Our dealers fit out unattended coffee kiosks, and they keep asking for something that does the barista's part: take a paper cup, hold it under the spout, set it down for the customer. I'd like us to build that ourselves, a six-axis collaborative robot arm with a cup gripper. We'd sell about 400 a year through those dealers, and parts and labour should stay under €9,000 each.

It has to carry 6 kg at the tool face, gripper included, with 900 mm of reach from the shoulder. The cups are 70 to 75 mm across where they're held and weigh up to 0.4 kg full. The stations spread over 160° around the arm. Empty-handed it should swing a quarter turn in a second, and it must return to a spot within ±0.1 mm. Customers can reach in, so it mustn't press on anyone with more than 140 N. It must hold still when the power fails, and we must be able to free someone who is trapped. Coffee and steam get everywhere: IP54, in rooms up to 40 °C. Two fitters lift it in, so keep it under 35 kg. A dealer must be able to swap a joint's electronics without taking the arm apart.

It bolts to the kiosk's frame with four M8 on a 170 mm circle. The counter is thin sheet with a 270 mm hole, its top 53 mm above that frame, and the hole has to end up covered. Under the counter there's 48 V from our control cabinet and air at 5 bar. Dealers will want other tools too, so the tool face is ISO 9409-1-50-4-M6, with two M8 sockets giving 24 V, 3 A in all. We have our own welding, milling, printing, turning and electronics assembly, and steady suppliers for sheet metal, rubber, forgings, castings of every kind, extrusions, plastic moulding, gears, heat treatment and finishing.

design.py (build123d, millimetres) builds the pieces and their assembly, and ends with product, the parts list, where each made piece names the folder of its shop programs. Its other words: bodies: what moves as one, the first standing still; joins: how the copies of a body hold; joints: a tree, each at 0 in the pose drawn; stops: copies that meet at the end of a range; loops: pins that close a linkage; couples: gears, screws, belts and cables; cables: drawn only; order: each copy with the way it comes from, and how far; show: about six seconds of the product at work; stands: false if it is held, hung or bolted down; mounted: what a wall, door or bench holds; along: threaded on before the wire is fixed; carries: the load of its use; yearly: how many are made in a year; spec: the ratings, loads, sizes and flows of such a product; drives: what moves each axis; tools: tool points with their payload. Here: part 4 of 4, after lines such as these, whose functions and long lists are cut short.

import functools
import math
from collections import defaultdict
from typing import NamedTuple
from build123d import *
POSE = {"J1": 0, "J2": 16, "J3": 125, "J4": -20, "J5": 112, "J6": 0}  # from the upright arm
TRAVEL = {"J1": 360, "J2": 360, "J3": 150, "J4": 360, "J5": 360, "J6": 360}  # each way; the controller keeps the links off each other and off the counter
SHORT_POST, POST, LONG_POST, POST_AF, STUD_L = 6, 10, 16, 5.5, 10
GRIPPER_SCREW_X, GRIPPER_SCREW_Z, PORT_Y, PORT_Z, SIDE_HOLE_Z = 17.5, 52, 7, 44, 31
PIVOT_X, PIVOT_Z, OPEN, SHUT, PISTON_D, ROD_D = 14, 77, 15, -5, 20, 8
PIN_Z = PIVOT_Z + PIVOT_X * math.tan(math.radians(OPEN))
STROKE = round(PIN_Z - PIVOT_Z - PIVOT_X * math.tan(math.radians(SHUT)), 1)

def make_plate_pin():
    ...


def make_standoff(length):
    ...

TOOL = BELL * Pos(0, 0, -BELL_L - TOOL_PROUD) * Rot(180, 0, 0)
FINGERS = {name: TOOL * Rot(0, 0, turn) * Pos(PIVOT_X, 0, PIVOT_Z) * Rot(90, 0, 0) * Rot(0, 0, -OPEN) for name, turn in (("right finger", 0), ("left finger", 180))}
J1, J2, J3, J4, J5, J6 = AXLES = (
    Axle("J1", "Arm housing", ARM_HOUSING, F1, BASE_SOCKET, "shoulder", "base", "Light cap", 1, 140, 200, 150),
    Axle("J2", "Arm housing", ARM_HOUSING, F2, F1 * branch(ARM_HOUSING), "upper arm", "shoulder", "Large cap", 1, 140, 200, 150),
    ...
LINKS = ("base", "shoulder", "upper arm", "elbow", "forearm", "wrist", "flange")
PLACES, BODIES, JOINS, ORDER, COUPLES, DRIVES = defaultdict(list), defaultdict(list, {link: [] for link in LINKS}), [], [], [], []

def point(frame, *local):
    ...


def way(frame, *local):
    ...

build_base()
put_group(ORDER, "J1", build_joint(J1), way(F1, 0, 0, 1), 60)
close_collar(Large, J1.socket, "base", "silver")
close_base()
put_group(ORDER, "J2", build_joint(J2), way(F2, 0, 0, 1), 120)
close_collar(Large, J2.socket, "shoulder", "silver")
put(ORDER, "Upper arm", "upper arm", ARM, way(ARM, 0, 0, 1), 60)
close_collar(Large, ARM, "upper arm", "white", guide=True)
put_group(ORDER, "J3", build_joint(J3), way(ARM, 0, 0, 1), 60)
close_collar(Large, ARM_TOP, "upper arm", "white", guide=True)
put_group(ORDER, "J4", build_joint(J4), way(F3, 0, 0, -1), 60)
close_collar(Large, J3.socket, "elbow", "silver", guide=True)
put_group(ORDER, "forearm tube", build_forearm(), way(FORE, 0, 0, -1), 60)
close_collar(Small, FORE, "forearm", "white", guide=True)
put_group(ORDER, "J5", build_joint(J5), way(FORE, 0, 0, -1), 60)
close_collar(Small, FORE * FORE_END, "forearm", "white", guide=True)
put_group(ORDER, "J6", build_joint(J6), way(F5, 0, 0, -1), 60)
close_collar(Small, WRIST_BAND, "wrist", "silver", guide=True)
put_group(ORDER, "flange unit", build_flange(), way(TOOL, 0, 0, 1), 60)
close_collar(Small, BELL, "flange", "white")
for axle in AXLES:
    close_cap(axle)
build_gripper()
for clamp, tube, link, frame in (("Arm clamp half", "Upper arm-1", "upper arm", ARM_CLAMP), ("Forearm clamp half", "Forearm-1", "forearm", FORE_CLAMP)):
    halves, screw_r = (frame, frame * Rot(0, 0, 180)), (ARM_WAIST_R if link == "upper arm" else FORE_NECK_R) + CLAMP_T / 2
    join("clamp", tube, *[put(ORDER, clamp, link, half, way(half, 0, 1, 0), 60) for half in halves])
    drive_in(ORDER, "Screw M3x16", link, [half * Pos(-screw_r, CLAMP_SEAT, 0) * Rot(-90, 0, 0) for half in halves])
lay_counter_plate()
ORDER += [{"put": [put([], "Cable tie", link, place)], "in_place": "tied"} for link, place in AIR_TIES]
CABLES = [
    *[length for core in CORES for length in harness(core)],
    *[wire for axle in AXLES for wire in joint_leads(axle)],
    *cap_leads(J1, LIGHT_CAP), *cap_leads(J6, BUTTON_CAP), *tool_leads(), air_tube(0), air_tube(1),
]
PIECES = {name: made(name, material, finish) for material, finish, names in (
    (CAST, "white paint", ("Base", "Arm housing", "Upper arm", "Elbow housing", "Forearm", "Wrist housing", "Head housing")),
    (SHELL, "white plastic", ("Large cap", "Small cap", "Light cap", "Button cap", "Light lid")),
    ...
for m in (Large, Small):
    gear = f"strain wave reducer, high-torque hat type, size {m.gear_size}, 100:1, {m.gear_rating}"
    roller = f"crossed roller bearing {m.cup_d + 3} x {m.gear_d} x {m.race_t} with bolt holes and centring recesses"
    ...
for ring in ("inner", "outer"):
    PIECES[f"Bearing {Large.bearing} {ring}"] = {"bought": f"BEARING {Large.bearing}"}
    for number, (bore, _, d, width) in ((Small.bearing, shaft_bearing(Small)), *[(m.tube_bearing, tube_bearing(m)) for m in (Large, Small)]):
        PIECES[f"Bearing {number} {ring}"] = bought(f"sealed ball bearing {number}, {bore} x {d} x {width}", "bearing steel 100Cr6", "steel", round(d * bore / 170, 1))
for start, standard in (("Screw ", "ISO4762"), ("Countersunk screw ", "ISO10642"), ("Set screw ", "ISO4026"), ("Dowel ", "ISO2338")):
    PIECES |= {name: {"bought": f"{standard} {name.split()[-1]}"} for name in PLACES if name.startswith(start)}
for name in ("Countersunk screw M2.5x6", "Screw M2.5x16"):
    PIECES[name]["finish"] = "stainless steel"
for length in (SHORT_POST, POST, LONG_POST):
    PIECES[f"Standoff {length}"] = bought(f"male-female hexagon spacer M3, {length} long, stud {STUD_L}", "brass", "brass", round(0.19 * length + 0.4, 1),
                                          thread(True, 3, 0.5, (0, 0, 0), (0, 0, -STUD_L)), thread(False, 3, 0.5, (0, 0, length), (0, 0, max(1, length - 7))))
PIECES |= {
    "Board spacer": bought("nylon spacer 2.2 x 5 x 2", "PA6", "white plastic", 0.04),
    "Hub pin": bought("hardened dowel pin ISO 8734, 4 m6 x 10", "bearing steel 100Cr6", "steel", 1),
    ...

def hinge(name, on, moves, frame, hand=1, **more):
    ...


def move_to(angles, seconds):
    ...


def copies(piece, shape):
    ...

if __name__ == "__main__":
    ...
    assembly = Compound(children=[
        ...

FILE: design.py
        *copies("Plate pin", make_plate_pin()),  # Plate pin
        *copies("Standoff 6", make_standoff(SHORT_POST)),  # Standoff 6
        *copies("Standoff 10", make_standoff(POST)),  # Standoff 10
        *copies("Standoff 16", make_standoff(LONG_POST)),  # Standoff 16
    ])

product = {
    "name": "Six-axis barista robot arm with cup gripper",
    "yearly": 400,
    "pieces": PIECES,
    "bodies": dict(BODIES),
    "joins": JOINS,
    "joints": [
        *[hinge(j.name, on, moves, j.frame, j.hand, range=[-TRAVEL[j.name] - POSE[j.name], TRAVEL[j.name] - POSE[j.name]]) for j, on, moves in zip(AXLES, LINKS, LINKS[1:])],
        *[hinge(f"{j.name} rotor", j.link, f"{j.name} rotor", j.frame * Pos(0, 0, j.housing.cap.drive.stack_z)) for j in AXLES],
        {"name": "grip", "type": "slide", "on": "flange", "moves": "piston", "at": point(TOOL, 0, 0, PORT_Z), "axis": way(TOOL, 0, 0, -1), "range": [0, STROKE]},
        *[hinge(name, "flange", name, frame, range=[0, round(OPEN - math.degrees(math.atan2(PIN_Z - PIVOT_Z - STROKE, PIVOT_X)), 1)]) for name, frame in FINGERS.items()],
    ],
    "stops": [{"joint": "grip", "at": end, "between": ["Gripper piston-1", "Gripper body-1"]} for end in (0, STROKE)],
    "loops": [{"type": "slot", "between": [name, "piston"], "at": point(TOOL, 0, 0, PIN_Z), "axis": way(f, 0, 0, 1), "along": way(f, 1, 0, 0)} for name, f in FINGERS.items()],
    "couples": COUPLES,
    "drives": DRIVES,
    "tools": [{"on": "Tool flange-1", "at": point(TOOL, 0, 0, 0), "payload_kg": 6}],
    "cables": CABLES,
    "order": ORDER,
    "show": [
        move_to((-74, 4, 130, -29, 40, 23), 0.8),  # in front of the cup dispenser, the gripper level
        move_to((-79, -8, 118, -22, 38, 18), 0.4),
        {"move": {"grip": STROKE}, "seconds": 0.3},
        move_to((-79, -1, 107, -38, 22, 36), 0.3),  # lifts the cup out
        move_to((0, -11, 111, 0, 32, 0), 0.8),
        move_to((70, -18, 119, 56, 62, -35), 0.8),
        move_to((80, -27, 106, 48, 54, -33), 0.4),  # under the coffee machine's spout
        {"light": True, "seconds": 0.4},
        move_to((70, -18, 119, 56, 62, -35), 0.4),
        move_to((25, -21, 109, 0, 40, 0), 0.6),
        move_to((25, -34, 113, 0, 57, 0), 0.4),  # sets it on the pickup tray
        {"move": {"grip": 0}, "seconds": 0.3},
        move_to(POSE.values(), 0.8),
    ],
    "carries": [{"on": ["Tool flange-1"], "newtons": 60}],
    "stands": False,
    "mounted": ["Base-1"],  # four M8 bolts of the kiosk's frame, under the counter
    # 27 kg of arm, and an estimated 2.4 kg of counter plate, gripper and clamps
    "spec": {"grams": 29400, "volts": 48, "ip": 54, "mates": [["Tool flange-1", "PCD 50"], ["Base-1", "PCD 170"]]},
}
